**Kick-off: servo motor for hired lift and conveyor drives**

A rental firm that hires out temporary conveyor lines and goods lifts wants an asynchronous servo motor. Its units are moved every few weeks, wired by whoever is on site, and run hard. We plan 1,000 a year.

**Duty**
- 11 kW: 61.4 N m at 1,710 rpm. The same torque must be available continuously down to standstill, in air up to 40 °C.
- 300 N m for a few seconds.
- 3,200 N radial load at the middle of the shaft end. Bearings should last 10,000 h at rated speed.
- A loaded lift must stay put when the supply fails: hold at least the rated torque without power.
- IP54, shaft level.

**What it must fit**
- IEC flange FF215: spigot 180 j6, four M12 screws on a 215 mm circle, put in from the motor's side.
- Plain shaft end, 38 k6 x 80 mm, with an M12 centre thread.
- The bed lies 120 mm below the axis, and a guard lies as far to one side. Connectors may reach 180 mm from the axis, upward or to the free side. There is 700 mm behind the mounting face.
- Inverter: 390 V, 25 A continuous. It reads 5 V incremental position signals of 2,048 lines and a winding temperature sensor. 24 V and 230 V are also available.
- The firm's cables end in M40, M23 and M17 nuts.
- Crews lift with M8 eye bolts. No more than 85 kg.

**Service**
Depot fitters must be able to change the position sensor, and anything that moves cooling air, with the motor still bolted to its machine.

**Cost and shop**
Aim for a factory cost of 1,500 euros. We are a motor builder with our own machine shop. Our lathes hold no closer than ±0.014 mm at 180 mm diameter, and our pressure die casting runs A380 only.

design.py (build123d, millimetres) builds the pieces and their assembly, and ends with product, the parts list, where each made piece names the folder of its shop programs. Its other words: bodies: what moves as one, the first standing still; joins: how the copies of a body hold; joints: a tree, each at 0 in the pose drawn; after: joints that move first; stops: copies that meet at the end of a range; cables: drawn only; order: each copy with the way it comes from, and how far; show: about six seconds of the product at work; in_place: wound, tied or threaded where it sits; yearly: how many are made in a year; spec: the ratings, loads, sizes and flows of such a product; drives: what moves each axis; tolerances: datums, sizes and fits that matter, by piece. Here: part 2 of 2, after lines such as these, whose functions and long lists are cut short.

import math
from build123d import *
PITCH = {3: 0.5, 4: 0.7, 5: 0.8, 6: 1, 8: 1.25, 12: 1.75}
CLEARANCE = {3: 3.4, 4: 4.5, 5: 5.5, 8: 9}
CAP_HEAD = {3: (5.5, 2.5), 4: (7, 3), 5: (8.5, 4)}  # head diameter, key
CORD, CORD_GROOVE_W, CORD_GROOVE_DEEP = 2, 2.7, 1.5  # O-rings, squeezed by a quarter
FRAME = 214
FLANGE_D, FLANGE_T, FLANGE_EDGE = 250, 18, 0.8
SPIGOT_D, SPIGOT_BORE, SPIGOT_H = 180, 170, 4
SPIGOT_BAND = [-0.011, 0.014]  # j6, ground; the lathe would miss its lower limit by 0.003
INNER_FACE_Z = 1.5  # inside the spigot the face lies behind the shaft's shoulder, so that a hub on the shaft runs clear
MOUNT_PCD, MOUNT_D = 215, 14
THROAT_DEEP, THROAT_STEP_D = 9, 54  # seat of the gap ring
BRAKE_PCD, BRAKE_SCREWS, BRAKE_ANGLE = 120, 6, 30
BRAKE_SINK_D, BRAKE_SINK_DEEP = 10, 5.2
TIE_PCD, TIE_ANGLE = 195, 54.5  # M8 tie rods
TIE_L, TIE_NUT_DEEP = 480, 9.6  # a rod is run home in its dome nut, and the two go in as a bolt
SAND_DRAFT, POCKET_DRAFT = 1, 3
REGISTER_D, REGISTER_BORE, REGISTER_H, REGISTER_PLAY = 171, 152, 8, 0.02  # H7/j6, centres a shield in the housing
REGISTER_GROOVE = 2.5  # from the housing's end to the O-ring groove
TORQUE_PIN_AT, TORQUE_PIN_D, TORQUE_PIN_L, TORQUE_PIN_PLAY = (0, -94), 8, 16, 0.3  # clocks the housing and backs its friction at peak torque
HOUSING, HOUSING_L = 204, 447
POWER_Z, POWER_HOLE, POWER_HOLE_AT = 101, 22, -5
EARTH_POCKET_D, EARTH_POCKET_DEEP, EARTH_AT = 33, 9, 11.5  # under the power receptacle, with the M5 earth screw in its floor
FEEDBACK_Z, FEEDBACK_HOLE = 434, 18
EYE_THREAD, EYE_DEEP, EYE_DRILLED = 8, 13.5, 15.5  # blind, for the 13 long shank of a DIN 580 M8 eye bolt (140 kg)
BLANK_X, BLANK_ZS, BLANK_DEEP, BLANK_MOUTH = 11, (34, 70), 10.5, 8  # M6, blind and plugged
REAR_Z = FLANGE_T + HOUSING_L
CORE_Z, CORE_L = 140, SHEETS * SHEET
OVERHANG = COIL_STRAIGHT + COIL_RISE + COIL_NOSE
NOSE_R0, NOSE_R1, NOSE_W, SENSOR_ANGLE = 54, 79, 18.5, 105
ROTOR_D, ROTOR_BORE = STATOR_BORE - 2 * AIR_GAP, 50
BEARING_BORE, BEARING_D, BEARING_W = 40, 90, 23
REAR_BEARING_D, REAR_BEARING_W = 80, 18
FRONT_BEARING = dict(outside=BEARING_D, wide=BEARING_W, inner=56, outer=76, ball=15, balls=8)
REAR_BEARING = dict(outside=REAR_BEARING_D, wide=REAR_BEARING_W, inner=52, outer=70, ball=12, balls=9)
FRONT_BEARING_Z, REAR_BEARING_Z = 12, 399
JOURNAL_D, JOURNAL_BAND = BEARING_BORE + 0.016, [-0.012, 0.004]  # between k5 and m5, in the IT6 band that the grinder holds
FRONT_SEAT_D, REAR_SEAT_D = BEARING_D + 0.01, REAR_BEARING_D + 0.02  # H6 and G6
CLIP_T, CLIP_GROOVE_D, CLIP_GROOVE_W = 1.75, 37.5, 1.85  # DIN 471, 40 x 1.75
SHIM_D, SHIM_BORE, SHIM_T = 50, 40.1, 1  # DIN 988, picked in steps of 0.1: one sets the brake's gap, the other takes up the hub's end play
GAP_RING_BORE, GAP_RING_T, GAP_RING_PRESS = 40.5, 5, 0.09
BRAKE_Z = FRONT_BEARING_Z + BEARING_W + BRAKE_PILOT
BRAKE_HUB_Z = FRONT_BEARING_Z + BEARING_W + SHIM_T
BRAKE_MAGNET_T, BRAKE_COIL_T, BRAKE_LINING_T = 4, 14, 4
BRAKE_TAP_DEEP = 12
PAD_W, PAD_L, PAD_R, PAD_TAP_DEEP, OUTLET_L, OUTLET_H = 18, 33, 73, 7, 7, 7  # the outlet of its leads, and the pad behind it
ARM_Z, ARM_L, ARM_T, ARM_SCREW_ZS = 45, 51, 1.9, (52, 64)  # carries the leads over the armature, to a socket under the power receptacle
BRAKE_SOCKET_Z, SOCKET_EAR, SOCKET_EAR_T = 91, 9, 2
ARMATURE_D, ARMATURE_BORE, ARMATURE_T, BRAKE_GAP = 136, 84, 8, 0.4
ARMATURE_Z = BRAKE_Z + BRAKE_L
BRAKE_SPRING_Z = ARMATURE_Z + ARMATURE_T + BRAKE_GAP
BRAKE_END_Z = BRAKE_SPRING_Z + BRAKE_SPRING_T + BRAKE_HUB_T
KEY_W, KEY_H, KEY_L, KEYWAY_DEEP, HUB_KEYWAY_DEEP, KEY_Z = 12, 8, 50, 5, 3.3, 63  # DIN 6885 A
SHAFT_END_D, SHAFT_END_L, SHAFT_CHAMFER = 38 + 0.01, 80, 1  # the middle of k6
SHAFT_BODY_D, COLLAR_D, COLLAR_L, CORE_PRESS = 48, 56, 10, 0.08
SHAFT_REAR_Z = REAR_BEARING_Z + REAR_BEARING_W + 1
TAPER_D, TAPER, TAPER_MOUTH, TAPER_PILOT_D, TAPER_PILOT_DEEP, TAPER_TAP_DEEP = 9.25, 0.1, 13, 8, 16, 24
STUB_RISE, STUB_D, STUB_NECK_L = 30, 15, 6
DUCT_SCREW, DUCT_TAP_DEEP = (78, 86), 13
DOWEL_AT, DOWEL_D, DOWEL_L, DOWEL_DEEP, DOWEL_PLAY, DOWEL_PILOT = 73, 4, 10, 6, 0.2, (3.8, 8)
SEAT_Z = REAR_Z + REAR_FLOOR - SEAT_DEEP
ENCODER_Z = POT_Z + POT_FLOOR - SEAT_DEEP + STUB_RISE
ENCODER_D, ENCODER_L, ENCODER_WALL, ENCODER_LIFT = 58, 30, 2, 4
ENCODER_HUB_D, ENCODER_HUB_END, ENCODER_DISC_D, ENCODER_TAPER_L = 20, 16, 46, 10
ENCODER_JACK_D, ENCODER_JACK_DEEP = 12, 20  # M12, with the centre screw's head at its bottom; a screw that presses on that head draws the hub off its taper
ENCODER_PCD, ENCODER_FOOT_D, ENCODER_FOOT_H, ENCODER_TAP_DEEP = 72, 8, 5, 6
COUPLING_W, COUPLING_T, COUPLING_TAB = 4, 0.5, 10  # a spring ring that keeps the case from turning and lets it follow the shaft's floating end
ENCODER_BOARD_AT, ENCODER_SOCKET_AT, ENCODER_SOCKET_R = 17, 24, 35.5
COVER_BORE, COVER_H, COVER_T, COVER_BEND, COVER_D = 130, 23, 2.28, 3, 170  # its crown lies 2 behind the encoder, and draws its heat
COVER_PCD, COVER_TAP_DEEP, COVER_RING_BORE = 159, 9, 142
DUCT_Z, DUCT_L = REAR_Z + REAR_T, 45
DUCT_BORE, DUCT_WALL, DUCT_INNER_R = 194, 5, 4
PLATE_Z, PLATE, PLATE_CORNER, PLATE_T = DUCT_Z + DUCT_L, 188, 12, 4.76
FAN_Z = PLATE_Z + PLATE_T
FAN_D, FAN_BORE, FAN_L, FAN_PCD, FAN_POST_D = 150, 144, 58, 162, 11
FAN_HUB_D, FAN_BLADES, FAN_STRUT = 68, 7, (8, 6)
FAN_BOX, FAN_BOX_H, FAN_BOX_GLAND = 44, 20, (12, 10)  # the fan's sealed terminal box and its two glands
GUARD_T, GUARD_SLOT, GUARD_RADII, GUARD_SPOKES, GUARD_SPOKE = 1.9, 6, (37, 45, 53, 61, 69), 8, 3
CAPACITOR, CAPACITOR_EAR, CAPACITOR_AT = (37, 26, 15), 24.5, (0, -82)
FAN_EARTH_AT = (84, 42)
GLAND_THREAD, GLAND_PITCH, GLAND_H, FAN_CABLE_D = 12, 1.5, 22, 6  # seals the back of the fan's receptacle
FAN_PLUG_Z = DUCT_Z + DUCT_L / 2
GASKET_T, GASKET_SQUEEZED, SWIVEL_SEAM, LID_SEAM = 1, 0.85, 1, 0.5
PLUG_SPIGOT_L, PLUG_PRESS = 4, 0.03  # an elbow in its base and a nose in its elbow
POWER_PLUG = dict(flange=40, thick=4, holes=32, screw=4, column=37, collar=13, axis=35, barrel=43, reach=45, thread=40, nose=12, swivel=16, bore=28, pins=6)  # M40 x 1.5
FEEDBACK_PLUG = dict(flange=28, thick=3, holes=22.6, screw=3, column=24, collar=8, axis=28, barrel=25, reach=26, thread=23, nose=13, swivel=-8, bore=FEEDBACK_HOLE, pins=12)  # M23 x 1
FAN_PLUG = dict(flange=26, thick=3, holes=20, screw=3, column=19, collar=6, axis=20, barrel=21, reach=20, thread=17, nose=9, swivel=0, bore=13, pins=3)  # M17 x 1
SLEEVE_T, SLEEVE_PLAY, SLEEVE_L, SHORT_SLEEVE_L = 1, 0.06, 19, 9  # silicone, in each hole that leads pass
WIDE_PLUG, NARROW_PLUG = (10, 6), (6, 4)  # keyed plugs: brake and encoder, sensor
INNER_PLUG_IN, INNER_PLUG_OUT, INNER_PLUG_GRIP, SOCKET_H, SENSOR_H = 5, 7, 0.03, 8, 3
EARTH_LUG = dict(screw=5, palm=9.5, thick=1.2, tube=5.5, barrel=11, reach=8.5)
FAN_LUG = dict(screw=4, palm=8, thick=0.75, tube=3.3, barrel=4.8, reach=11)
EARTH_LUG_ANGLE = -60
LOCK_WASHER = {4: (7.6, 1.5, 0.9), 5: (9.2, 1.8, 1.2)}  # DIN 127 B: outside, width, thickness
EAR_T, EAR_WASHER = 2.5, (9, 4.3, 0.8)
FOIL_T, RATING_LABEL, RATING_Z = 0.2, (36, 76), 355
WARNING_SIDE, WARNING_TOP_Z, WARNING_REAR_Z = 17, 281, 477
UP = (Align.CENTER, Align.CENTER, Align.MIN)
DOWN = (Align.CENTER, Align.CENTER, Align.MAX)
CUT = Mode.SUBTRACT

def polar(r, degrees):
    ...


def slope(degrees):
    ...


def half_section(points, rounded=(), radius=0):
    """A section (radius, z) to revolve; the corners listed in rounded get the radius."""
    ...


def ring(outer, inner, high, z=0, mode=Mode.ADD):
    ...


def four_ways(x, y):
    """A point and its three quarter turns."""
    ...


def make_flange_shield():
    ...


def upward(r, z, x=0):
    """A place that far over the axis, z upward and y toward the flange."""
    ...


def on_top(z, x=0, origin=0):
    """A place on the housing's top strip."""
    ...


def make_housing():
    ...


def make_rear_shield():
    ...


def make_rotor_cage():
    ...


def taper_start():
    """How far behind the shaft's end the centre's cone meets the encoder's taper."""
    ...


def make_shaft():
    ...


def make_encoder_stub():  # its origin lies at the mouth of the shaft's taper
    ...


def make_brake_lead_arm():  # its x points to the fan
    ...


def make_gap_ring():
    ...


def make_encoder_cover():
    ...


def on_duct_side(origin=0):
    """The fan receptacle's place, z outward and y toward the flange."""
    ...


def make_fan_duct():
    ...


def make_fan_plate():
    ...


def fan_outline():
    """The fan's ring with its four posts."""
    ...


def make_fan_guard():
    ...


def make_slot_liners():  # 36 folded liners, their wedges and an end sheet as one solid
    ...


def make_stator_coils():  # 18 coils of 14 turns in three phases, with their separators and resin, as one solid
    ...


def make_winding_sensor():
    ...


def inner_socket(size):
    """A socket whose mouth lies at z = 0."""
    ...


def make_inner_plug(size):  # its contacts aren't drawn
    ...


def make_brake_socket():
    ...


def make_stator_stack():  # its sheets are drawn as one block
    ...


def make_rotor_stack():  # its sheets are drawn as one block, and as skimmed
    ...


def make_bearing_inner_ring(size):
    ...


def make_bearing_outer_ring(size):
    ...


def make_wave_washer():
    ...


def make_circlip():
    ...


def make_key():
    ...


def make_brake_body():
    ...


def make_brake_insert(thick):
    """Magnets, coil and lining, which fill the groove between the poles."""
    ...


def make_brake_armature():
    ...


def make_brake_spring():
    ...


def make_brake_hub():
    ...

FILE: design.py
def make_encoder_case():
    top, socket = ENCODER_LIFT + ENCODER_L, inner_socket(WIDE_PLUG)
    with BuildPart() as case:
        ring(ENCODER_D, ENCODER_HUB_D + 0.08, ENCODER_L, ENCODER_LIFT)
        ring(ENCODER_D - 2 * ENCODER_WALL, ENCODER_HUB_D, top - ENCODER_WALL - 12, 12, CUT)
        # the stator coupling: its ring is fast to the case at top and bottom, and stands on a foot at each side
        ring(ENCODER_PCD + COUPLING_W, ENCODER_PCD - COUPLING_W, COUPLING_T, ENCODER_FOOT_H - COUPLING_T)
        with Locations((0, 0, ENCODER_FOOT_H)):
            Box(COUPLING_TAB, ENCODER_PCD, COUPLING_T, align=DOWN)
        Hole(ENCODER_HUB_D / 2 + 0.04)
        with PolarLocations(ENCODER_PCD / 2, 2):
            Cylinder(ENCODER_FOOT_D / 2, ENCODER_FOOT_H, align=UP)
            Hole(CLEARANCE[3] / 2)
        with Locations(upward(ENCODER_SOCKET_R, ENCODER_SOCKET_AT)):
            add(socket)
    return case.part


def make_encoder_board():
    with BuildPart() as board:
        ring(ENCODER_D - 2 * ENCODER_WALL - 0.04, ENCODER_HUB_D + 4, 1.6)
        with Locations((0, 0, 1.6)):
            with PolarLocations(19, 3, 210, 180):  # interpolator, line driver, regulator
                Box(7, 9, 1.6, align=UP)
        with Locations((0, 20, 0)):  # optical sensor
            Box(8, 6, 1.5, align=DOWN)
    return board.part


def make_encoder_hub():
    seat, bore = SHAFT_REAR_Z + STUB_RISE - taper_start() - ENCODER_Z, CLEARANCE[5] / 2
    tip, shoulder = seat - ENCODER_TAPER_L, SHAFT_REAR_Z + STUB_RISE + 3 - ENCODER_Z
    with BuildPart() as hub:
        revolve(half_section([(bore, tip), ((TAPER_D - TAPER * ENCODER_TAPER_L) / 2, tip), (TAPER_D / 2, seat), (TAPER_D / 2, shoulder),
                              (ENCODER_HUB_D / 2, shoulder), (ENCODER_HUB_D / 2, ENCODER_HUB_END), (ENCODER_JACK_D / 2, ENCODER_HUB_END),
                              (ENCODER_JACK_D / 2, ENCODER_HUB_END - ENCODER_JACK_DEEP), (bore, ENCODER_HUB_END - ENCODER_JACK_DEEP)]), Axis.Z)
        ring(ENCODER_DISC_D, ENCODER_HUB_D - 2, 1, ENCODER_BOARD_AT - 3)  # code disc
    return hub.part


def make_fan_frame():
    outline = fan_outline()
    with BuildPart() as frame:
        extrude(outline, FAN_L)
        Hole(FAN_BORE / 2)
        Cylinder(FAN_HUB_D / 2, FAN_STRUT[1] + 2, align=UP)
        with PolarLocations((FAN_BORE + FAN_HUB_D) / 4, 4, 45):
            Box((FAN_BORE - FAN_HUB_D) / 2 + 2, *FAN_STRUT, align=UP)
        Cylinder(FAN_HUB_D / 2 - 4, FAN_L - 14, align=UP)  # the stator of its external-rotor motor
        with BuildSketch():
            RectangleRounded(FAN_BOX, FAN_BOX, 5)
        extrude(amount=-FAN_BOX_H)
        with Locations((0, 0, -FAN_BOX_H / 2)):
            Cylinder(FAN_BOX_GLAND[0] / 2, FAN_BOX + 2 * FAN_BOX_GLAND[1], rotation=(90, 0, 0))
    return frame.part


def make_fan_impeller():
    start, high = FAN_STRUT[1] + 3, FAN_L - FAN_STRUT[1] - 12
    root, tip = FAN_HUB_D / 2 - 1, FAN_BORE / 2 - 1.5
    blade = Solid.extrude_linear_with_rotation((Pos((root + tip) / 2, 0, start + 4) * Rectangle(tip - root, 2.5)).face(), (0, 0, start + 4), (0, 0, high - 10), 42)
    with BuildPart() as impeller:
        with Locations((0, 0, start)):
            Cylinder(FAN_HUB_D / 2, high, align=UP)
        fillet(impeller.edges().sort_by(Axis.Z)[-1], 4)
        Cylinder(FAN_HUB_D / 2 - 3.95, FAN_L - 13.9, align=UP, mode=CUT)
        with PolarLocations(0, FAN_BLADES):
            add(blade)
    return impeller.part


def make_capacitor():
    with BuildPart() as case:
        Box(*CAPACITOR, align=UP)
        fillet(case.edges().filter_by(Axis.Y), 1)
        with BuildSketch():
            with Locations((CAPACITOR_EAR - 1.5, 0)):
                RectangleRounded(13, 12, 4)
            with Locations((CAPACITOR_EAR, 0)):
                Circle(4.3 / 2, mode=CUT)
        extrude(amount=EAR_T)
    return case.part


def barrel_plane(plug, along=0):
    """Across a receptacle's barrel, that far from its column; the barrel points to -y before it is swivelled."""
    return Plane(Rot(0, 0, plug["swivel"]) * Location((0, -along, plug["axis"]), (90, 0, 0)))


def neck_d(plug):
    return (plug["column"] + plug["bore"]) / 2


def make_receptacle_elbow(plug):
    r, barrel, thick, axis = plug["column"] / 2, plug["barrel"] / 2, plug["thick"], plug["axis"]
    ridge, eaves = 0.96 * barrel, 0.62 * barrel
    with BuildPart() as shell:
        # column and barrel under one gabled roof
        Cylinder(r, axis + barrel, align=UP)
        with BuildSketch(barrel_plane(plug, r / 2)):
            Circle(barrel)
        extrude(amount=plug["reach"] - r / 2)
        with BuildSketch(barrel_plane(plug, -plug["column"])):
            Polygon((barrel + 1, -axis), (barrel + 1, eaves), (r / 2.5, ridge), (-r / 2.5, ridge), (-barrel - 1, eaves), (-barrel - 1, -axis), align=None)
        extrude(amount=plug["column"] + plug["reach"], mode=Mode.INTERSECT)
        if plug is POWER_PLUG:  # its lid: a raised panel, the seam, and sunk screws
            with BuildSketch(Plane(Rot(0, 0, plug["swivel"]) * Pos(0, 0, axis + ridge))):
                with Locations((0, r / 3)):
                    RectangleRounded(0.6 * r, plug["reach"] + r / 3 - 1, 2, align=(Align.CENTER, Align.MAX))
            extrude(amount=barrel - ridge)
            with BuildSketch(Plane(Rot(0, 0, plug["swivel"]) * Pos(0, 0, axis + barrel / 3))):
                Circle(r + 1)
                Circle(r - LID_SEAM, mode=CUT)
                with Locations((0, LID_SEAM - r / 2)):
                    Rectangle(4 * r, r, align=(Align.CENTER, Align.MAX), mode=CUT)
            extrude(amount=LID_SEAM, mode=CUT)
            with Locations(Rot(0, 0, plug["swivel"])):
                for spots, floor in (([(-0.8 * r, -0.7 * plug["reach"]), (0.8 * r, -0.7 * plug["reach"])], axis + 0.4 * barrel), ([(0, 0.55 * r), (0, 0)], axis + ridge - 2)):
                    with Locations([(*spot, floor) for spot in spots]):
                        Cylinder(3.6, barrel, align=UP, mode=CUT)
                        Cylinder(2.7, 1.6, align=UP)
        with Locations(Rot(0, 0, plug["swivel"])):  # flutes down the back of the column
            with Locations([polar(r + LID_SEAM, 90 + side * a) for side in (-1, 1) for a in (48, 58)]):
                Cylinder(2 * LID_SEAM, axis + barrel, align=UP, mode=CUT)
        with BuildSketch(barrel_plane(plug, plug["reach"])):
            Circle(plug["thread"] / 2 - 2)
        extrude(amount=-PLUG_SPIGOT_L, mode=CUT)
        # its neck is tight in the base, where a hand can turn it; the wires end inside it
        Cylinder(r + 1, plug["collar"] + SWIVEL_SEAM, align=UP, mode=CUT)
        with Locations((0, 0, plug["collar"])):
            Cylinder(r - 0.6, SWIVEL_SEAM, align=UP)
        ring(neck_d(plug) + PLUG_PRESS, plug["bore"], PLUG_SPIGOT_L, plug["collar"] - PLUG_SPIGOT_L)
    return shell.part


def make_receptacle_base(plug):
    with BuildPart() as base:
        with BuildSketch():
            RectangleRounded(plug["flange"], plug["flange"], (plug["flange"] - plug["holes"]) / 2)
        extrude(amount=plug["thick"])
        Cylinder(plug["column"] / 2 + 0.7, plug["collar"], align=UP)
        with Locations((0, 0, plug["collar"])):
            CounterBoreHole(plug["bore"] / 2, neck_d(plug) / 2, PLUG_SPIGOT_L + 0.2)
        with GridLocations(plug["holes"], plug["holes"], 2, 2):
            Hole(CLEARANCE[plug["screw"]] / 2 - 0.1)
            with Locations((0, 0, plug["thick"])):
                Cylinder(CAP_HEAD[plug["screw"]][0] / 2 + 0.3, plug["collar"], align=UP, mode=CUT)
    return base.part


def make_receptacle_nose(plug):
    """The thread for the cable plug's nut, with its key and pins."""
    r, deep = plug["thread"] / 2, plug["nose"] - 2
    with BuildPart() as nose:
        Cylinder(r, plug["nose"], align=UP)
        chamfer(nose.edges().sort_by(Axis.Z)[-1], 1)
        Cylinder(r - 2 + PLUG_PRESS / 2, PLUG_SPIGOT_L - 0.2, align=DOWN)
        for z in (0.3, 0.55):
            ring(2 * r + 2, 2 * r - 1.2, 0.8, z * plug["nose"], CUT)
        with PolarLocations(r, 6):  # slots for a quick-lock nut
            Box(1.6, r / 8, plug["nose"], align=UP, mode=CUT)
        with Locations((0, 0, 2)):
            Cylinder(r - 2.2, deep, align=UP, mode=CUT)
            with Locations((0, r - 2.4)):
                Box(2, 2, deep - 1, align=UP)
            with PolarLocations(0.52 * r, plug["pins"], 270):
                Cylinder(min(1.8, 0.55 * r / plug["pins"]), deep - 3, align=UP)
    return nose.part


def make_receptacle_gasket(plug):
    with BuildPart() as gasket:
        with BuildSketch():
            RectangleRounded(plug["flange"], plug["flange"], (plug["flange"] - plug["holes"]) / 2)
            Circle(plug["bore"] / 2, mode=CUT)
            with GridLocations(plug["holes"], plug["holes"], 2, 2):
                Circle(CLEARANCE[plug["screw"]] / 2 - 0.1, mode=CUT)
        extrude(amount=GASKET_T)
    return gasket.part


def make_ring_terminal(size):
    """A crimp lug whose tube points to +y."""
    with BuildPart() as lug:
        with BuildSketch():
            Circle(size["palm"] / 2)
            Rectangle(0.85 * size["tube"], size["reach"] - size["barrel"] / 2, align=(Align.CENTER, Align.MIN))
            Circle(size["screw"] / 2 + 0.15, mode=CUT)
        extrude(amount=size["thick"])
        with BuildSketch(Plane.XZ.offset(-size["reach"])):
            with Locations((0, size["tube"] / 2 + 0.05)):
                Circle(size["tube"] / 2)
        extrude(amount=size["barrel"])
    return lug.part


def make_angled_lug(size):
    """A crimp lug whose tube stands upright, on the +y side."""
    with BuildPart() as lug:
        with BuildSketch():
            Circle(size["palm"] / 2)
            Rectangle(0.85 * size["tube"], size["reach"], align=(Align.CENTER, Align.MIN))
            Circle(size["screw"] / 2 + 0.15, mode=CUT)
        extrude(amount=size["thick"])
        with Locations((0, size["reach"])):
            Cylinder(size["tube"] / 2, size["barrel"], align=UP)
    return lug.part


def make_lead_sleeve(hole, length):
    with BuildPart() as sleeve:
        ring(hole - SLEEVE_PLAY, hole - 2 * SLEEVE_T, length, -length)
    return sleeve.part


def make_rating_label():
    with BuildPart() as label:
        with BuildSketch():
            RectangleRounded(*RATING_LABEL, 2)
        extrude(amount=FOIL_T)
    return label.part


def make_warning_label():
    with BuildPart() as label:
        with BuildSketch() as outline:
            RegularPolygon(WARNING_SIDE / math.sqrt(3), 3, rotation=90)
            fillet(outline.vertices(), 1)
        extrude(amount=FOIL_T)
    return label.part


# ================================================================ standard parts
def make_cap_screw(thread, length):
    head, key = CAP_HEAD[thread]
    with BuildPart() as screw:
        Cylinder(head / 2, thread, align=UP)
        Cylinder(thread / 2, length, align=DOWN)
        chamfer(screw.edges().group_by(Axis.Z)[0] + screw.edges().group_by(Axis.Z)[-1], thread / 10)
        with BuildSketch(Plane.XY.offset(thread)):
            RegularPolygon(key / 2, 6, major_radius=False)
        extrude(amount=-0.55 * thread, mode=CUT)
    return screw.part


def make_set_screw(thread, length):
    with BuildPart() as screw:
        Cylinder(thread / 2, length, align=DOWN)
        chamfer(screw.edges().group_by(Axis.Z)[0], thread / 10)
        with BuildSketch():
            RegularPolygon(thread / 4, 6, major_radius=False)
        extrude(amount=-0.52 * thread, mode=CUT)
    return screw.part


def make_pin(d, length):
    with BuildPart() as pin:
        Cylinder(d / 2, length, align=UP)
        chamfer(pin.edges().filter_by(GeomType.CIRCLE), d / 10)
    return pin.part


def make_tie_rod():
    with BuildPart() as rod:
        Cylinder(8 / 2, TIE_L, align=DOWN)
        chamfer(rod.edges().sort_by(Axis.Z)[0], 0.6)
    return rod.part


def make_dome_nut():
    with BuildPart() as nut:
        with BuildSketch():
            RegularPolygon(13 / 2, 6, major_radius=False)
        extrude(amount=6.4)
        revolve(half_section([(0, 0), (6.5, 0), (7.6, 0.8), (7.6, 5.6), (6.5, 6.4), (0, 6.4)]), Axis.Z, mode=Mode.INTERSECT)
        revolve(half_section([(0, 6.4), (6.15, 6.4), (6.15, 16), (0, 16)], [(6.15, 16)], 6), Axis.Z)
        Cylinder(8 / 2, TIE_NUT_DEEP, align=UP, mode=CUT)
    return nut.part


def make_cable_gland():
    with BuildPart() as gland:
        Cylinder(GLAND_THREAD / 2, 8, align=DOWN)
        with BuildSketch():
            RegularPolygon(15 / 2, 6, major_radius=False)
        extrude(amount=3.5)
        revolve(half_section([(0, 3.5), (6, 3.5), (6, 5.5), (8.4, 5.5), (8.4, 16), (6, GLAND_H), (0, GLAND_H)]), Axis.Z)  # neck and dome nut
        Hole(FAN_CABLE_D / 2 + 0.05)
    return gland.part


def make_washer(outside, bore, thick):
    with BuildPart() as washer:
        ring(outside, bore, thick)
    return washer.part


def make_lock_washer(thread):
    """Pressed flat under its screw."""
    outside, wide, thick = LOCK_WASHER[thread]
    with BuildPart() as washer:
        ring(outside, outside - 2 * wide, thick)
        with Locations(Location((outside / 2, 0, thick / 2), (30, 0, 0))):
            Box(outside / 2, 0.3, 4 * thick, mode=CUT)
    return washer.part


def make_o_ring(bore):
    with BuildPart() as o_ring:
        Torus((bore + CORD) / 2, CORD / 2)
    return o_ring.part


# ================================================================ assembly
MOTOR = Location(Plane((0, 0, FRAME / 2), x_dir=(-1, 0, 0), z_dir=(0, 1, 0)))
FLIP = Rot(180, 0, 0)


def at(z, x=0, y=0):
    return MOTOR * Pos(x, y, z)


def circle_of(z, pcd, count, start=0):
    return [at(z, *polar(pcd / 2, start + 360 * k / count)) for k in range(count)]


def plug_screws(seat, plug):
    return [seat * Pos(x, y, plug["thick"]) for x, y in four_ways(plug["holes"] / 2, plug["holes"] / 2)]


POWER_SEAT, FEEDBACK_SEAT, FAN_SEAT = (MOTOR * face * Pos(0, 0, GASKET_SQUEEZED) for face in (on_top(POWER_Z), on_top(FEEDBACK_Z), on_duct_side()))
UNDER = Pos(0, 0, -GASKET_SQUEEZED)
EARTH_SEAT = MOTOR * upward(HOUSING / 2 - EARTH_POCKET_DEEP, POWER_Z + EARTH_AT) * Rot(0, 0, EARTH_LUG_ANGLE)
BRAKE_SOCKET = MOTOR * upward(PAD_R + ARM_T + SOCKET_H, BRAKE_SOCKET_Z)
SENSOR_SEAT = at(CORE_Z + CORE_L + OVERHANG) * Rot(0, 0, SENSOR_ANGLE) * Pos((NOSE_R0 + NOSE_R1) / 2, 0)
FAN_EARTH_SEAT = at(PLATE_Z, *FAN_EARTH_AT) * FLIP * Rot(0, 0, 90)
CAPACITOR_SEAT = at(PLATE_Z, *CAPACITOR_AT) * Rot(0, 180, 0)

if __name__ == "__main__":
    register_ring, tie_rod, tie_nut, shim = make_o_ring(REGISTER_D - 2 * CORD_GROOVE_DEEP), make_tie_rod(), make_dome_nut(), make_washer(SHIM_D, SHIM_BORE, SHIM_T)
    m3x10, m4x8, m4x12, m4x65, m5x40, m5x60 = (make_cap_screw(*size) for size in ((3, 10), (4, 8), (4, 12), (4, 65), (5, 40), (5, 60)))
    cover_screw, blank, dowel, warning = make_cap_screw(4, 10), make_set_screw(6, 8), make_pin(DOWEL_D, DOWEL_L), make_warning_label()
    groove = REGISTER_GROOVE + CORD_GROOVE_W / 2
    assembly = Compound(children=[
        at(FLANGE_T) * make_housing(),  # Housing-1
        at(0) * make_flange_shield(),  # Flange shield-1
        at(REAR_Z) * make_rear_shield(),  # Rear shield-1
        at(THROAT_DEEP - GAP_RING_T) * make_gap_ring(),  # Gap ring-1
        *[at(z) * register_ring for z in (FLANGE_T + groove, REAR_Z - groove)],  # Shield O-ring
        at(FLANGE_T - TORQUE_PIN_L / 2, *TORQUE_PIN_AT) * make_pin(TORQUE_PIN_D, TORQUE_PIN_L),  # Torque pin-1
        *[place * tie_rod for place in circle_of(SEAT_Z + TIE_NUT_DEEP, TIE_PCD, 4, TIE_ANGLE)],  # Tie rod
        *[place * tie_nut for place in circle_of(SEAT_Z, TIE_PCD, 4, TIE_ANGLE)],  # Tie nut
        at(CORE_Z) * make_stator_stack(),  # Stator stack-1
        at(CORE_Z) * make_slot_liners(),  # Slot liners-1
        at(CORE_Z) * make_stator_coils(),  # Stator coils-1
        SENSOR_SEAT * make_winding_sensor(),  # Winding sensor-1
        SENSOR_SEAT * Pos(0, 0, SENSOR_H + SOCKET_H) * make_inner_plug(NARROW_PLUG),  # Sensor plug-1
        at(0) * make_shaft(),  # Shaft-1
        at(CORE_Z) * make_rotor_stack(),  # Rotor stack-1
        at(CORE_Z) * make_rotor_cage(),  # Rotor cage-1
        at(FRONT_BEARING_Z) * make_bearing_inner_ring(FRONT_BEARING),  # Bearing inner ring-1
        at(FRONT_BEARING_Z) * make_bearing_outer_ring(FRONT_BEARING),  # Bearing outer ring-1
        at(REAR_BEARING_Z) * make_bearing_inner_ring(REAR_BEARING),  # Rear bearing inner ring-1
        at(REAR_BEARING_Z) * make_bearing_outer_ring(REAR_BEARING),  # Rear bearing outer ring-1
        at(FRONT_BEARING_Z - CLIP_T) * make_circlip(),  # Circlip-1
        *[at(z) * shim for z in (BRAKE_HUB_Z - SHIM_T, BRAKE_END_Z)],  # Shim
        at(REAR_BEARING_Z + REAR_BEARING_W) * make_wave_washer(),  # Wave washer-1
        at(KEY_Z, 0, BEARING_BORE / 2 - KEYWAY_DEEP) * Location(Plane.ZX) * make_key(),  # Key-1
        at(BRAKE_Z) * make_brake_body(),  # Brake body-1
        at(ARMATURE_Z - BRAKE_LINING_T - BRAKE_COIL_T - BRAKE_MAGNET_T) * make_brake_insert(BRAKE_MAGNET_T),  # Brake magnets-1
        at(ARMATURE_Z - BRAKE_LINING_T - BRAKE_COIL_T) * make_brake_insert(BRAKE_COIL_T),  # Brake coil-1
        at(ARMATURE_Z - BRAKE_LINING_T) * make_brake_insert(BRAKE_LINING_T),  # Brake lining-1
        at(ARMATURE_Z) * make_brake_armature(),  # Brake armature-1
        at(BRAKE_SPRING_Z) * make_brake_spring(),  # Brake flat spring-1
        at(BRAKE_HUB_Z) * make_brake_hub(),  # Brake hub-1
        *[place * FLIP * m5x40 for place in circle_of(INNER_FACE_Z + BRAKE_SINK_DEEP, BRAKE_PCD, BRAKE_SCREWS, BRAKE_ANGLE)],  # Brake screw
        MOTOR * upward(PAD_R, ARM_Z) * Rot(0, 0, -90) * make_brake_lead_arm(),  # Brake lead arm-1
        *[MOTOR * upward(PAD_R + ARM_T, z) * m4x8 for z in ARM_SCREW_ZS],  # Lead arm screw
        BRAKE_SOCKET * make_brake_socket(),  # Brake socket-1
        BRAKE_SOCKET * Pos(0, SOCKET_EAR, SOCKET_EAR_T - SOCKET_H) * make_cap_screw(3, 5),  # Brake socket screw-1
        BRAKE_SOCKET * make_inner_plug(WIDE_PLUG),  # Brake plug-1
        EARTH_SEAT * make_angled_lug(EARTH_LUG),  # Earth lug-1
        EARTH_SEAT * Pos(0, 0, EARTH_LUG["thick"]) * make_lock_washer(5),  # Earth washer-1
        EARTH_SEAT * Pos(0, 0, EARTH_LUG["thick"] + LOCK_WASHER[5][2]) * make_cap_screw(5, 10),  # Earth screw-1
        at(SHAFT_REAR_Z - taper_start()) * make_encoder_stub(),  # Encoder stub-1
        at(ENCODER_Z) * make_encoder_case(),  # Encoder case-1
        at(ENCODER_Z + ENCODER_BOARD_AT) * make_encoder_board(),  # Encoder board-1
        at(ENCODER_Z) * make_encoder_hub(),  # Encoder hub-1
        at(ENCODER_Z + ENCODER_HUB_END - ENCODER_JACK_DEEP) * make_cap_screw(5, 60),  # Encoder centre screw-1
        *[place * m3x10 for place in circle_of(ENCODER_Z + ENCODER_FOOT_H, ENCODER_PCD, 2)],  # Encoder foot screw
        MOTOR * upward(ENCODER_SOCKET_R, ENCODER_Z + ENCODER_SOCKET_AT) * make_inner_plug(WIDE_PLUG),  # Encoder plug-1
        at(SEAT_Z - CORD_GROOVE_DEEP + CORD / 2) * make_o_ring(COVER_RING_BORE),  # Cover O-ring-1
        at(SEAT_Z) * make_encoder_cover(),  # Encoder cover-1
        *[place * cover_screw for place in circle_of(SEAT_Z + COVER_T, COVER_PCD, 4)],  # Cover screw
        *[at(DUCT_Z - DOWEL_DEEP, *spot) * dowel for spot in four_ways(DOWEL_AT, DOWEL_AT)[::2]],  # Duct dowel
        at(DUCT_Z) * make_fan_duct(),  # Fan duct-1
        at(PLATE_Z) * make_fan_plate(),  # Fan plate-1
        *[at(FAN_Z, *spot) * m5x60 for spot in four_ways(*DUCT_SCREW)],  # Duct screw
        at(FAN_Z) * make_fan_frame(),  # Fan frame-1
        at(FAN_Z) * make_fan_impeller(),  # Fan impeller-1
        at(FAN_Z + FAN_L) * make_fan_guard(),  # Fan guard-1
        *[place * m4x65 for place in circle_of(FAN_Z + FAN_L + GUARD_T, FAN_PCD, 4, 45)],  # Fan screw
        CAPACITOR_SEAT * make_capacitor(),  # Fan capacitor-1
        CAPACITOR_SEAT * Pos(CAPACITOR_EAR, 0, EAR_T) * make_washer(*EAR_WASHER),  # Capacitor washer-1
        CAPACITOR_SEAT * Pos(CAPACITOR_EAR, 0, EAR_T + EAR_WASHER[2]) * m4x8,  # Capacitor screw-1
        FAN_EARTH_SEAT * make_ring_terminal(FAN_LUG),  # Fan earth lug-1
        FAN_EARTH_SEAT * Pos(0, 0, FAN_LUG["thick"]) * make_lock_washer(4),  # Fan earth washer-1
        FAN_EARTH_SEAT * Pos(0, 0, FAN_LUG["thick"] + LOCK_WASHER[4][2]) * make_cap_screw(4, 6),  # Fan earth screw-1
        MOTOR * upward(HOUSING / 2 - EARTH_POCKET_DEEP, POWER_Z + POWER_HOLE_AT) * make_lead_sleeve(POWER_HOLE, SHORT_SLEEVE_L),  # Power lead sleeve-1
        FEEDBACK_SEAT * UNDER * make_lead_sleeve(FEEDBACK_HOLE, SLEEVE_L),  # Feedback lead sleeve-1
        MOTOR * on_duct_side() * Pos(0, 0, (DUCT_BORE - FRAME) / 2) * FLIP * make_cable_gland(),  # Fan gland-1
        POWER_SEAT * UNDER * make_receptacle_gasket(POWER_PLUG),  # Power gasket-1
        POWER_SEAT * make_receptacle_base(POWER_PLUG),  # Power receptacle base-1
        POWER_SEAT * make_receptacle_elbow(POWER_PLUG),  # Power receptacle-1
        POWER_SEAT * Location(barrel_plane(POWER_PLUG, POWER_PLUG["reach"])) * make_receptacle_nose(POWER_PLUG),  # Power receptacle nose-1
        *[place * m4x12 for place in plug_screws(POWER_SEAT, POWER_PLUG)],  # Power receptacle screw
        FEEDBACK_SEAT * UNDER * make_receptacle_gasket(FEEDBACK_PLUG),  # Feedback gasket-1
        FEEDBACK_SEAT * make_receptacle_base(FEEDBACK_PLUG),  # Feedback receptacle base-1
        FEEDBACK_SEAT * make_receptacle_elbow(FEEDBACK_PLUG),  # Feedback receptacle-1
        FEEDBACK_SEAT * Location(barrel_plane(FEEDBACK_PLUG, FEEDBACK_PLUG["reach"])) * make_receptacle_nose(FEEDBACK_PLUG),  # Feedback receptacle nose-1
        FAN_SEAT * UNDER * make_receptacle_gasket(FAN_PLUG),  # Fan gasket-1
        FAN_SEAT * make_receptacle_base(FAN_PLUG),  # Fan receptacle base-1
        FAN_SEAT * make_receptacle_elbow(FAN_PLUG),  # Fan receptacle-1
        FAN_SEAT * Location(barrel_plane(FAN_PLUG, FAN_PLUG["reach"])) * make_receptacle_nose(FAN_PLUG),  # Fan receptacle nose-1
        *[place * m3x10 for place in plug_screws(FEEDBACK_SEAT, FEEDBACK_PLUG) + plug_screws(FAN_SEAT, FAN_PLUG)],  # Receptacle screw
        *[MOTOR * on_top(z, BLANK_X) * Pos(0, 0, -1) * blank for z in BLANK_ZS],  # Blanking screw
        MOTOR * on_top(RATING_Z) * make_rating_label(),  # Rating label-1
        MOTOR * on_top(WARNING_TOP_Z) * Rot(0, 0, -90) * warning,  # Warning label-1
        at(WARNING_REAR_Z, -FRAME / 2 + (WARNING_REAR_Z - REAR_Z) * slope(SAND_DRAFT)) * Rot(0, SAND_DRAFT - 90, 0) * warning,  # Warning label-2
    ])


# ================================================================ product
def copies(piece, count):
    return [f"{piece}-{k + 1}" for k in range(count)]


def made(folder, material, finish, **more):
    return {"folder": folder, "material": material, "finish": finish, **more}


def bought(name, material, finish, grams, **more):
    return {"bought": name, "material": material, "finish": finish, "grams": grams, **more}


def tapped(thread, pcd, count, start, deep):
    spots = (polar(pcd / 2, start + 360 * k / count) for k in range(count))
    return [{"male": False, "d": thread, "pitch": PITCH[thread], "from": [*spot, 0], "to": [*spot, deep]} for spot in spots]


def limits(d, z, band):
    """A round seat at that station, and its band about the size as drawn."""
    return {"at": [0, -d / 2, z], "size": band}


def wire(d, colour, *way):
    """A lead on the frame, through points and directions on the motor's axes."""
    return {"d": d, "finish": f"{colour} plastic", "through": [["frame", [-x, z, FRAME / 2 + y], [-u, w, v]] for (x, y, z), (u, v, w) in way]}


def put(what, way, travel):
    return {"put": [what] if isinstance(what, str) else what, "from": way, "travel": travel}


FRONT, REAR, TOP, LEFT, RIGHT = [0, -1, 0], [0, 1, 0], [0, 0, 1], [-1, 0, 0], [1, 0, 0]
AFT, FORE, RISE, FALL, INWARD = (0, 0, 1), (0, 0, -1), (0, 1, 0), (0, -1, 0), (-1, 0, 0)
ON_AXIS = {"at": [0, 0, FRAME / 2], "axis": REAR}
BRAKE_PARTS = ["Brake body-1", "Brake magnets-1", "Brake coil-1", "Brake lining-1", "Brake armature-1", "Brake flat spring-1", "Brake hub-1"]
BEARING = "ball bearing 6308-2Z C3 S0, 40 x 90 x 23, high-temperature polyurea grease for 180 C"
FLOATING_BEARING = "ball bearing 6208-2Z C4 S1, 40 x 80 x 18, high-temperature polyurea grease for 180 C"  # it runs close behind the hot cage
BRAKE = "permanent-magnet holding brake 80 N m, 24 V 36 W, bore 40, 138 x 55"
ENCODER = "optical incremental encoder 58 mm, 2048 lines, 5 V, for 120 C, taper shaft 9.25 with M12 jacking thread in its hub, stator coupling for 1 mm of end float each way"
FAN = "mains axial fan 150 x 58 with capacitor motor, 230 V 60 W, 2700 rpm, 330 m3/h, thermal cut-out, IP55, sealed terminal box with glands"
POWER = "angled power receptacle M40, 6 pins, 630 V 75 A, IP67"
FEEDBACK = "angled signal receptacle M23, 12 pins, 160 V 7 A, IP67"
FAN_SUPPLY = "angled receptacle M17, 3 pins, 630 V 14 A, IP67"

POWER_PINS = HOUSING / 2 + GASKET_SQUEEZED + POWER_PLUG["collar"]
FEEDBACK_PINS = HOUSING / 2 + GASKET_SQUEEZED + FEEDBACK_PLUG["collar"]
FAN_PINS = FRAME / 2 + GASKET_SQUEEZED + FAN_PLUG["collar"]
COIL_FRONT_Z, COIL_REAR_Z = CORE_Z - OVERHANG, CORE_Z + CORE_L + OVERHANG
TERMINAL_Z, BOX_GLAND_R = FAN_Z - FAN_BOX_H / 2, FAN_BOX / 2 + FAN_BOX_GLAND[1]

EARTH_X, EARTH_Z = (c + u for c, u in zip((0, POWER_Z + EARTH_AT), polar(EARTH_LUG["reach"], -90 - EARTH_LUG_ANGLE)))
BRAKE_LEAD_R, BRAKE_PLUG_R = PAD_R + ARM_T + 1.1, PAD_R + ARM_T + SOCKET_H + INNER_PLUG_OUT
SENSOR_X, SENSOR_Y = polar((NOSE_R0 + NOSE_R1) / 2, SENSOR_ANGLE)
SENSOR_PLUG_Z = COIL_REAR_Z + SENSOR_H + SOCKET_H + INNER_PLUG_OUT
FAN_EARTH_X, FAN_EARTH_Y, FAN_EARTH_Z = FAN_EARTH_AT[0] - FAN_LUG["reach"], FAN_EARTH_AT[1], PLATE_Z - FAN_LUG["tube"] / 2

# Supply rails; the cabinet feeds and fuses them all, and its inverter takes the torque off and drops the brake supply at an emergency stop.
#   3 x 390 V, 22.5 A rated, 110 A for seconds: power receptacle, three leads of 6 mm2, winding in star
#   protective earth: power receptacle, 6 mm2, earth screw in the housing's pocket under it; the shields meet the housing on bare faces
#   24 V, 1.5 A from the inverter's brake output: power receptacle, two leads of 0.75 mm2, plug and socket on the lead arm, brake coil; no current, brake closed
#   5 V, 0.15 A and the tracks A, B, Z: feedback receptacle, screened lead of 8 cores, plug, encoder
#   temperature input, which trips the inverter: feedback receptacle, two leads of 0.25 mm2, plug, KTY sensor in the rear end winding
#   230 V, 0.26 A: fan receptacle, gland, sheathed cable of 3 x 0.75 mm2, the fan's sealed terminal box; a sheathed lead from there to the potted capacitor;
#     earth from the box to a bare seat on the fan plate; the cable's loop lets the plate be laid aside
# No lead is fast to both the housing and a shield: with the three inner plugs pulled, either shield comes off.
# The leads end under the elbows; their last length, to the crimp contacts, is left out
CABLES = [
    *(wire(4, colour, ((x, NOSE_R1 - 1, COIL_FRONT_Z + 3), RISE), ((x, HOUSING / 2 - EARTH_POCKET_DEEP - 3, POWER_Z + dz), RISE), ((x, POWER_PINS, POWER_Z + dz), RISE))
      for colour, x, dz in (("brown", 4.5, 0.5), ("black", 0, 2), ("grey", -4.5, 0.5))),
    wire(4, "green", ((EARTH_X, HOUSING / 2 - EARTH_POCKET_DEEP + EARTH_LUG["barrel"], EARTH_Z), RISE), ((EARTH_X, POWER_PINS, EARTH_Z), RISE)),
    *(wire(2, colour, ((5.5 * side, BRAKE_LEAD_R, BRAKE_Z + OUTLET_L), AFT), ((5.5 * side, BRAKE_LEAD_R, BRAKE_SOCKET_Z - WIDE_PLUG[1] / 2 - 1.5), AFT)) for colour, side in (("red", 1), ("blue", -1))),
    *(wire(2, colour, ((2 * side, BRAKE_PLUG_R, BRAKE_SOCKET_Z), RISE), ((2 * side, POWER_PINS, BRAKE_SOCKET_Z + 2), RISE)) for colour, side in (("red", 1), ("blue", -1))),
    wire(4.5, "grey", ((0, ENCODER_SOCKET_R + INNER_PLUG_OUT, ENCODER_Z + ENCODER_SOCKET_AT), RISE), ((0, 58, 468), FORE), ((2, 58, 451), FORE),
         ((2, 75, FEEDBACK_Z), RISE), ((2, FEEDBACK_PINS, FEEDBACK_Z), RISE)),
    *(wire(1.2, colour, ((SENSOR_X + d / 4, SENSOR_Y - d, SENSOR_PLUG_Z), AFT), ((-13, 70 - d, 443 + d), (0.6, 0.8, 0)), ((-4, 85, FEEDBACK_Z + 2 + d), RISE), ((-4, FEEDBACK_PINS, FEEDBACK_Z + 2 + d), RISE))
      for colour, d in (("white", -0.8), ("yellow", 0.8))),
    wire(FAN_CABLE_D, "black", ((FAN_PINS, 0, FAN_PLUG_Z), INWARD), ((DUCT_BORE / 2 - GLAND_H - 2, 0, FAN_PLUG_Z), INWARD), ((48, 25, 513), RISE), ((48, 38, 516), RISE),
         ((24, 62, 523), INWARD), ((0, 38, TERMINAL_Z), FALL), ((0, BOX_GLAND_R, TERMINAL_Z), FALL)),
    wire(1.8, "green", ((FAN_EARTH_X, FAN_EARTH_Y, FAN_EARTH_Z), INWARD), ((56, 34, FAN_EARTH_Z - 1), (-0.7, -0.7, 0)), ((FAN_BOX / 2, 8, TERMINAL_Z), INWARD)),
    wire(4.5, "black", ((0, CAPACITOR_AT[1] + CAPACITOR[1] / 2, PLATE_Z - CAPACITOR[2] / 2), RISE), ((0, -BOX_GLAND_R, TERMINAL_Z), RISE)),
]

# Cooling: the fan blows through the shield's windows into all 36 grooves and over the bevelled ends of the ribs.
# 5500 mm2 are open there and pass about 165 m3/h, which 1.6 kW of losses warm by 30 K.

product = {
    "name": "Asynchronous servo motor, frame 21, 11 kW, with brake, encoder and fan",
    "yearly": 1000,
    "pieces": {
        "Housing": made("housing", "aluminium 6063-T6", "black paint"),
        "Flange shield": made("flange_shield", "cast iron", "bright steel", threads=tapped(8, TIE_PCD, 4, TIE_ANGLE, FLANGE_T)),  # its rim is painted black
        "Rear shield": made("rear_shield", "cast iron", "black paint"),  # iron grows with the floating bearing's ring, and doesn't wear under it
        "Gap ring": made("gap_ring", "free-cutting steel 11SMnPb30", "blackened steel"),
        "Rotor cage": made("rotor_cage", "aluminium A356", "aluminium"),
        "Shaft": made("shaft", "steel C45", "bright steel"),
        "Encoder stub": made("encoder_stub", "stainless steel 303", "bright steel"),  # from cold-drawn bar
        "Brake lead arm": made("brake_lead_arm", "mild steel S235", "zinc steel"),
        "Encoder cover": made("encoder_cover", "aluminium 5052-H32", "aluminium"),
        "Fan duct": made("fan_duct", "aluminium 6063-T6", "black paint"),
        "Fan plate": made("fan_plate", "mild steel S235", "black paint"),
        "Fan guard": made("fan_guard", "mild steel S235", "zinc steel"),
        "Stator stack": bought("interlocked stator lamination stack IEC 112-4, 170 x 103 x 240, 36 slots, sheets of 0.5", "electrical steel M400-50A", "steel", 19200),
        "Rotor stack": bought("interlocked rotor lamination stack IEC 112-4, 102.6 x 50 x 240, 28 closed slots skewed 10 degrees, sheets of 0.5", "electrical steel M400-50A", "steel", 7800),
        "Stator coils": bought("enamelled copper magnet wire, class H, wound as 18 coils in star, motor winding 390 V 22.5 A", "copper", "copper", 7000),
        "Slot liners": bought("aramid insulating paper 0.3, class H: 36 slot liners and end sheet", "aramid paper", "#e8dcb0 plastic", 110),
        "Winding sensor": bought("temperature sensor KTY83-110 in sleeve, with keyed socket", "glass and PTFE", "white plastic", 2),
        "Sensor plug": bought("keyed crimp plug, 2 poles, 50 V 2 A, 200 C", "PPS-GF40", "black plastic", 0.5),
        "Encoder plug": bought("keyed crimp plug, 8 poles and screen, 50 V 1 A", "PPS-GF40", "black plastic", 1.5),
        "Brake plug": bought("keyed crimp plug, 2 poles, 250 V 5 A", "PPS-GF40", "black plastic", 1.5),
        "Brake socket": bought("keyed crimp socket with fixing ear, 2 poles, 250 V 5 A", "PPS-GF40", "black plastic", 2),
        "Bearing inner ring": bought(BEARING, "bearing steel 100Cr6", "bright steel", 310),
        "Bearing outer ring": bought(BEARING, "bearing steel 100Cr6", "bright steel", 325),
        "Rear bearing inner ring": bought(FLOATING_BEARING, "bearing steel 100Cr6", "bright steel", 180),
        "Rear bearing outer ring": bought(FLOATING_BEARING, "bearing steel 100Cr6", "bright steel", 190),
        "Shim": bought("shim ring 40 x 50 x 1, steel, DIN 988", "steel", "bright steel", 5.5),
        "Circlip": bought("shaft circlip DIN 471 40 x 1.75, groove 37.5 x 1.85", "spring steel", "blackened spring steel", 6, flexible=True),
        "Wave washer": bought("wave spring washer for bearing 6208, 79 x 67 x 0.8, four waves, 4.4 free, 250 N at 3 high", "spring steel", "bright steel", 8.6, flexible=True),
        "Key": bought("parallel key DIN6885 A 12 x 8 x 50, steel C45", "steel C45", "bright steel", 36),
        "Brake body": bought(BRAKE, "mild steel S235", "zinc steel", 2600, threads=[
            *tapped(5, BRAKE_PCD, BRAKE_SCREWS, BRAKE_ANGLE, BRAKE_TAP_DEEP),
            *({"male": False, "d": 4, "pitch": PITCH[4], "from": [0, PAD_R, z - BRAKE_Z], "to": [0, PAD_R - PAD_TAP_DEEP, z - BRAKE_Z]} for z in ARM_SCREW_ZS)]),
        "Brake magnets": bought(BRAKE, "neodymium", "nickel", 135),
        "Brake coil": bought(BRAKE, "copper", "copper", 380),
        "Brake lining": bought(BRAKE, "friction lining", "dark grey plastic", 35),
        "Brake armature": bought(BRAKE, "mild steel S235", "nitrided grey steel", 570),
        "Brake flat spring": bought(BRAKE, "spring steel", "blackened steel", 33),
        "Brake hub": bought(BRAKE, "steel C45", "bright steel", 1230),
        "Encoder case": bought(ENCODER, "aluminium", "aluminium", 110),
        "Encoder board": bought(ENCODER, "FR4", "green plastic", 10),
        "Encoder hub": bought(ENCODER, "stainless steel 304", "bright steel", 51),
        "Fan frame": bought(FAN, "die-cast aluminium", "black paint", 970),
        "Fan impeller": bought(FAN, "steel", "dark grey paint", 330),
        "Fan capacitor": bought("potted film motor capacitor 1.5 uF 450 V with fixing ear and sheathed lead, IP55, 37 x 26 x 15", "abs filled with film and resin", "black plastic", 20),
        "Power receptacle base": bought(POWER, "zinc", "black paint", 50),
        "Power receptacle": bought(POWER, "zinc", "black paint", 180),
        "Power receptacle nose": bought(POWER, "brass", "nickel", 50),
        "Power gasket": bought("flat gasket for M40 receptacle, 40 x 40 x 1", "rubber FKM", "black rubber", 2),
        "Feedback receptacle base": bought(FEEDBACK, "zinc", "black paint", 16),
        "Feedback receptacle": bought(FEEDBACK, "zinc", "black paint", 55),
        "Feedback receptacle nose": bought(FEEDBACK, "brass", "nickel", 17),
        "Feedback gasket": bought("flat gasket for M23 receptacle, 28 x 28 x 1", "rubber FKM", "black rubber", 1),
        "Fan receptacle base": bought(FAN_SUPPLY, "zinc", "black paint", 13),
        "Fan receptacle": bought(FAN_SUPPLY, "zinc", "black paint", 32),
        "Fan receptacle nose": bought(FAN_SUPPLY, "brass", "nickel", 10),
        "Fan gasket": bought("flat gasket for M17 receptacle, 26 x 26 x 1", "rubber FKM", "black rubber", 1),
        "Earth lug": bought("tinned crimp lug 6 mm2 for M5, angled 90 degrees", "copper, tinned", "tin", 2.2),
        "Fan earth lug": bought("tinned crimp lug 1.5 mm2 for M4, 15 x 8", "copper, tinned", "tin", 0.6),
        "Earth washer": bought("spring lock washer M5, DIN 127 B, 5.1 x 9.2 x 1.2", "zinc steel", "zinc steel", 0.4),
        "Fan earth washer": bought("spring lock washer M4, DIN 127 B, 4.1 x 7.6 x 0.9", "zinc steel", "zinc steel", 0.2),
        "Power lead sleeve": bought("silicone sleeving 22 x 20, 9 long", "silicone", "white rubber", 0.7),
        "Feedback lead sleeve": bought("silicone sleeving 18 x 16, 19 long", "silicone", "white rubber", 1),
        "Fan gland": {"bought": f"GLAND M{GLAND_THREAD}"},
        "Rating label": bought("adhesive rating foil 76 x 36", "PET", "white plastic", 1),
        "Warning label": bought("adhesive warning foil, hot surface, 17", "PET", "yellow plastic", 0.1),
        "Shield O-ring": {"bought": f"ORING {REGISTER_D - 2 * CORD_GROOVE_DEEP:g}x{CORD}", "material": "rubber FKM"},
        "Cover O-ring": {"bought": f"ORING {COVER_RING_BORE}x{CORD}", "material": "rubber FKM"},
        "Torque pin": {"bought": f"ISO2338 {TORQUE_PIN_D}x{TORQUE_PIN_L}"},
        # Tie rods and all screws without a lock washer are set in locking and sealing compound, which isn't drawn
        "Tie rod": {"bought": f"ROD M8x{TIE_L}"},  # class 8.8, proof load 21 kN; drawn to 8 kN, and the warm housing adds 7
        "Tie nut": {"bought": "DIN1587 M8"},  # class 6, proof load 25 kN
        "Brake screw": {"bought": "ISO4762 M5x40", "finish": "zinc steel"},
        "Lead arm screw": {"bought": "ISO4762 M4x8"},
        "Brake socket screw": {"bought": "ISO4762 M3x5"},
        "Earth screw": {"bought": "ISO4762 M5x10"},
        "Encoder centre screw": {"bought": "ISO4762 M5x60"},  # 5 N m; it draws the dry tapers of encoder and stub tight, with no load on the encoder's bearings
        "Encoder foot screw": {"bought": "ISO4762 M3x10"},
        "Cover screw": {"bought": "ISO4762 M4x10"},
        "Duct dowel": {"bought": f"ISO2338 {DOWEL_D}x{DOWEL_L}"},
        "Duct screw": {"bought": "ISO4762 M5x60", "finish": "black paint"},  # 2.5 N m; it lies in the corner channel, 4 beside the wall that it clamps
        "Fan screw": {"bought": "ISO4762 M4x65"},
        "Fan earth screw": {"bought": "ISO4762 M4x6"},
        "Capacitor screw": {"bought": "ISO4762 M4x8"},
        "Capacitor washer": {"bought": "ISO7089 M4"},
        "Power receptacle screw": {"bought": "ISO4762 M4x12", "finish": "black paint"},
        "Receptacle screw": {"bought": "ISO4762 M3x10", "finish": "black paint"},
        "Blanking screw": {"bought": "ISO4026 M6x8", "finish": "black paint"},
    },
    "bodies": {
        "frame": ["Housing-1"],
        "rotor": ["Shaft-1", "Rotor cage-1", "Rotor stack-1", "Bearing inner ring-1", "Rear bearing inner ring-1", "Circlip-1", *copies("Shim", 2), "Key-1", "Brake hub-1", "Brake flat spring-1",
                  "Encoder stub-1", "Encoder hub-1", "Encoder centre screw-1"],
        "armature": ["Brake armature-1"],
        "impeller": ["Fan impeller-1"],
    },
    "joins": [
        ["Stator stack-1", "Housing-1", "press"], ["Rotor stack-1", "Shaft-1", "press"],  # both are shrunk on hot
        ["Rotor cage-1", "Rotor stack-1", "overmould"],
        ["Slot liners-1", "Stator stack-1", "glue"], ["Stator coils-1", "Slot liners-1", "glue"], ["Winding sensor-1", "Stator coils-1", "glue"],  # the impregnating resin
        ["Bearing inner ring-1", "Shaft-1", "press"], ["Rear bearing inner ring-1", "Shaft-1", "press"],
        ["Circlip-1", "Shaft-1", "snap"],
        ["Gap ring-1", "Flange shield-1", "press"], ["Torque pin-1", "Flange shield-1", "press"],
        ["Power lead sleeve-1", "Housing-1", "glue"], ["Feedback lead sleeve-1", "Housing-1", "glue"],
        ["Brake plug-1", "Brake socket-1", "press"], ["Encoder plug-1", "Encoder case-1", "press"], ["Sensor plug-1", "Winding sensor-1", "press"],
        # a receptacle is sold whole, and its elbow swivels on a retaining ring and an O-ring
        *([f"{plug} receptacle-1", f"{plug} receptacle {part}-1", "press"] for plug in ("Power", "Feedback", "Fan") for part in ("base", "nose")),
        *([dowel, "Rear shield-1", "press"] for dowel in copies("Duct dowel", 2)),
        ["Rating label-1", "Housing-1", "glue"], ["Warning label-1", "Housing-1", "glue"], ["Warning label-2", "Rear shield-1", "glue"],
    ],
    "joints": [
        {"name": "shaft", "type": "hinge", "on": "frame", "moves": "rotor", **ON_AXIS, "after": {"brake": BRAKE_GAP}},
        {"name": "brake", "type": "slide", "on": "rotor", "moves": "armature", **ON_AXIS, "range": [0, BRAKE_GAP]},
        {"name": "fan", "type": "hinge", "on": "frame", "moves": "impeller", **ON_AXIS},
    ],
    "stops": [
        {"joint": "brake", "at": 0, "between": ["Brake armature-1", "Brake body-1"]},
        {"joint": "brake", "at": BRAKE_GAP, "between": ["Brake armature-1", "Brake flat spring-1"]},
    ],
    "drives": [
        {"joint": "shaft", "by": ["Stator coils-1", "Rotor cage-1"], "rated": 61.4, "peak": 300, "speed": 1710 * 6, "brake": True},  # rated speed; 8000 rpm with a weakened field
        # The magnets close the brake with this force; the coil cancels their field and the flat spring opens it. Its armature turns with the shaft
        {"joint": "brake", "by": ["Brake body-1", "Brake armature-1"], "rated": 4600, "peak": 4600, "speed": 4, "with": "shaft"},
        {"joint": "fan", "by": ["Fan frame-1", "Fan impeller-1"], "rated": 0.1, "peak": 0.15, "speed": 2700 * 6},
    ],
    "tolerances": {
        "Shaft": {"features": [
            limits(SHAFT_END_D, -SHAFT_END_L / 2, "js6"),
            limits(ROTOR_BORE + CORE_PRESS, CORE_Z + CORE_L / 2, "h6"),
            *(limits(JOURNAL_D, z, JOURNAL_BAND) for z in (FRONT_BEARING_Z + BEARING_W / 2, REAR_BEARING_Z + REAR_BEARING_W / 2))]},
        "Flange shield": {"features": [limits(SPIGOT_D, -SPIGOT_H / 2, SPIGOT_BAND), limits(FRONT_SEAT_D, FRONT_BEARING_Z + BEARING_W / 2, "H6")]},
    },
    "cables": CABLES,
    "order": [
        {"put": ["Housing-1"]},
        {"group": "stator", "steps": [
            {"put": ["Stator stack-1"]},
            put("Slot liners-1", FRONT, CORE_L + 10),
            {"put": ["Stator coils-1"], "in_place": "wound"},
            put("Winding sensor-1", REAR, 10)]},
        put("@stator", REAR, 380),  # into the hot housing, down onto its shoulder
        put("Power lead sleeve-1", TOP, 25),  # the three phase leads are brought up through it while the drive end is open
        put("Earth lug-1", TOP, 20),
        put("Earth washer-1", TOP, 20),
        put("Earth screw-1", TOP, 25),
        {"group": "flange", "steps": [
            {"put": ["Flange shield-1"]},
            put("Gap ring-1", FRONT, 15),
            put("Shield O-ring-1", REAR, 25),
            put("Torque pin-1", REAR, 25)]},
        {"group": "rotor", "steps": [
            {"put": ["Rotor stack-1"]},
            put("Rotor cage-1", REAR, 300),  # it is cast into the stack, not slid in
            put("Shaft-1", FRONT, 320),  # the core is then skimmed and balanced on this shaft's journals
            put("Shim-2", FRONT, 175),
            put("Key-1", TOP, 20),
            put(BRAKE_PARTS, FRONT, 175),
            put("Shim-1", FRONT, 120),
            put(["Bearing inner ring-1", "Bearing outer ring-1"], FRONT, 120),
            put("Circlip-1", FRONT, 95),
            put(["Rear bearing inner ring-1", "Rear bearing outer ring-1"], REAR, 25),
            put("@flange", FRONT, 120),
            put(copies("Brake screw", BRAKE_SCREWS), FRONT, 55),
            put("Brake lead arm-1", TOP, 20),
            put(copies("Lead arm screw", 2), TOP, 20),
            put("Brake socket-1", TOP, 20),
            put("Brake socket screw-1", TOP, 20)]},
        put("@rotor", FRONT, 420),
        {"group": "rear", "steps": [
            {"put": ["Rear shield-1"]},
            put("Shield O-ring-2", FRONT, 70),
            put("Wave washer-1", FRONT, 30),
            put(copies("Duct dowel", 2), REAR, 15)]},
        put("@rear", REAR, 75),
        *({"group": f"bolt {k}", "steps": [{"put": [f"Tie rod-{k}"]}, put(f"Tie nut-{k}", REAR, 15)]} for k in range(1, 5)),
        *(put(f"@bolt {k}", REAR, TIE_L + 20) for k in range(1, 5)),
        put("Encoder stub-1", REAR, 90),
        put(["Encoder case-1", "Encoder board-1", "Encoder hub-1"], REAR, 90),
        put("Encoder centre screw-1", REAR, 100),
        put(copies("Encoder foot screw", 2), REAR, 70),
        put("Feedback lead sleeve-1", TOP, 25),
        put(["Power gasket-1", "Feedback gasket-1"], TOP, 20),
        # the brake's plug goes straight down into its socket; the other two are lowered through the sleeve and plugged in from the open pot
        put("Brake plug-1", TOP, 30),
        {"put": ["Sensor plug-1"], "path": [[0, 8, 0], [0, 0, -15], [0, 65, 0]]},
        {"put": ["Encoder plug-1"], "path": [[0, 0, 8], [0, 50, 0]]},
        # a receptacle goes on whole; its column clears the four heads, and its barrel is swivelled off the two under it
        put(["Power receptacle base-1", "Feedback receptacle base-1"], TOP, 20),
        put(copies("Power receptacle screw", 4) + copies("Receptacle screw", 4), TOP, 25),
        put(["Power receptacle-1", "Power receptacle nose-1"], TOP, 20),
        put(["Feedback receptacle-1", "Feedback receptacle nose-1"], TOP, 20),
        put("Cover O-ring-1", REAR, 45),
        put("Encoder cover-1", REAR, 45),
        put(copies("Cover screw", 4), REAR, 55),
        {"group": "duct", "steps": [
            {"put": ["Fan duct-1"]},
            put("Fan gland-1", RIGHT, 20),
            put("Fan gasket-1", LEFT, 20),
            put("Fan receptacle base-1", LEFT, 20),
            put(copies("Receptacle screw", 8)[4:], LEFT, 20),
            put(["Fan receptacle-1", "Fan receptacle nose-1"], LEFT, 20)]},
        put("@duct", REAR, 40),
        {"group": "fan", "steps": [
            {"put": ["Fan plate-1"]},
            put(["Fan frame-1", "Fan impeller-1"], REAR, 25),
            put("Fan guard-1", REAR, 10),
            put(copies("Fan screw", 4), REAR, 70),
            put(["Fan capacitor-1", "Fan earth lug-1"], FRONT, 20),
            put(["Capacitor washer-1", "Fan earth washer-1"], FRONT, 20),
            put(["Capacitor screw-1", "Fan earth screw-1"], FRONT, 25)]},
        put("@fan", REAR, 30),
        put(copies("Duct screw", 4), REAR, 130),
        put([*copies("Blanking screw", 2), "Rating label-1", "Warning label-1"], TOP, 20),
        put("Warning label-2", RIGHT, 10),
    ],
    "show": [
        {"move": {"brake": BRAKE_GAP, "fan": 360}, "seconds": 0.6},
        {"move": {"shaft": 720, "fan": 1800}, "seconds": 2.4},
        {"move": {"shaft": 360, "fan": 2700}, "seconds": 1.5},
        {"move": {"shaft": 450, "fan": 3240}, "seconds": 0.9},
        {"move": {"brake": 0, "fan": 3600}, "seconds": 0.6},
    ],
    "spec": {
        "grams": 74000,
        "volts": 390, "watts": 11000, "ip": 54,
        "mates": [["Flange shield-1", f"PCD {MOUNT_PCD}"], ["Shaft-1", "M12"], ["Housing-1", f"M{EYE_THREAD}"]],
        "loads": [{"on": "Shaft-1", "newtons": 3200, "way": [0, 0, -1], "at": [0, -SHAFT_END_L / 2, FRAME / 2]}, {"joint": "shaft", "newton_metres": 61.4}],
    },
}
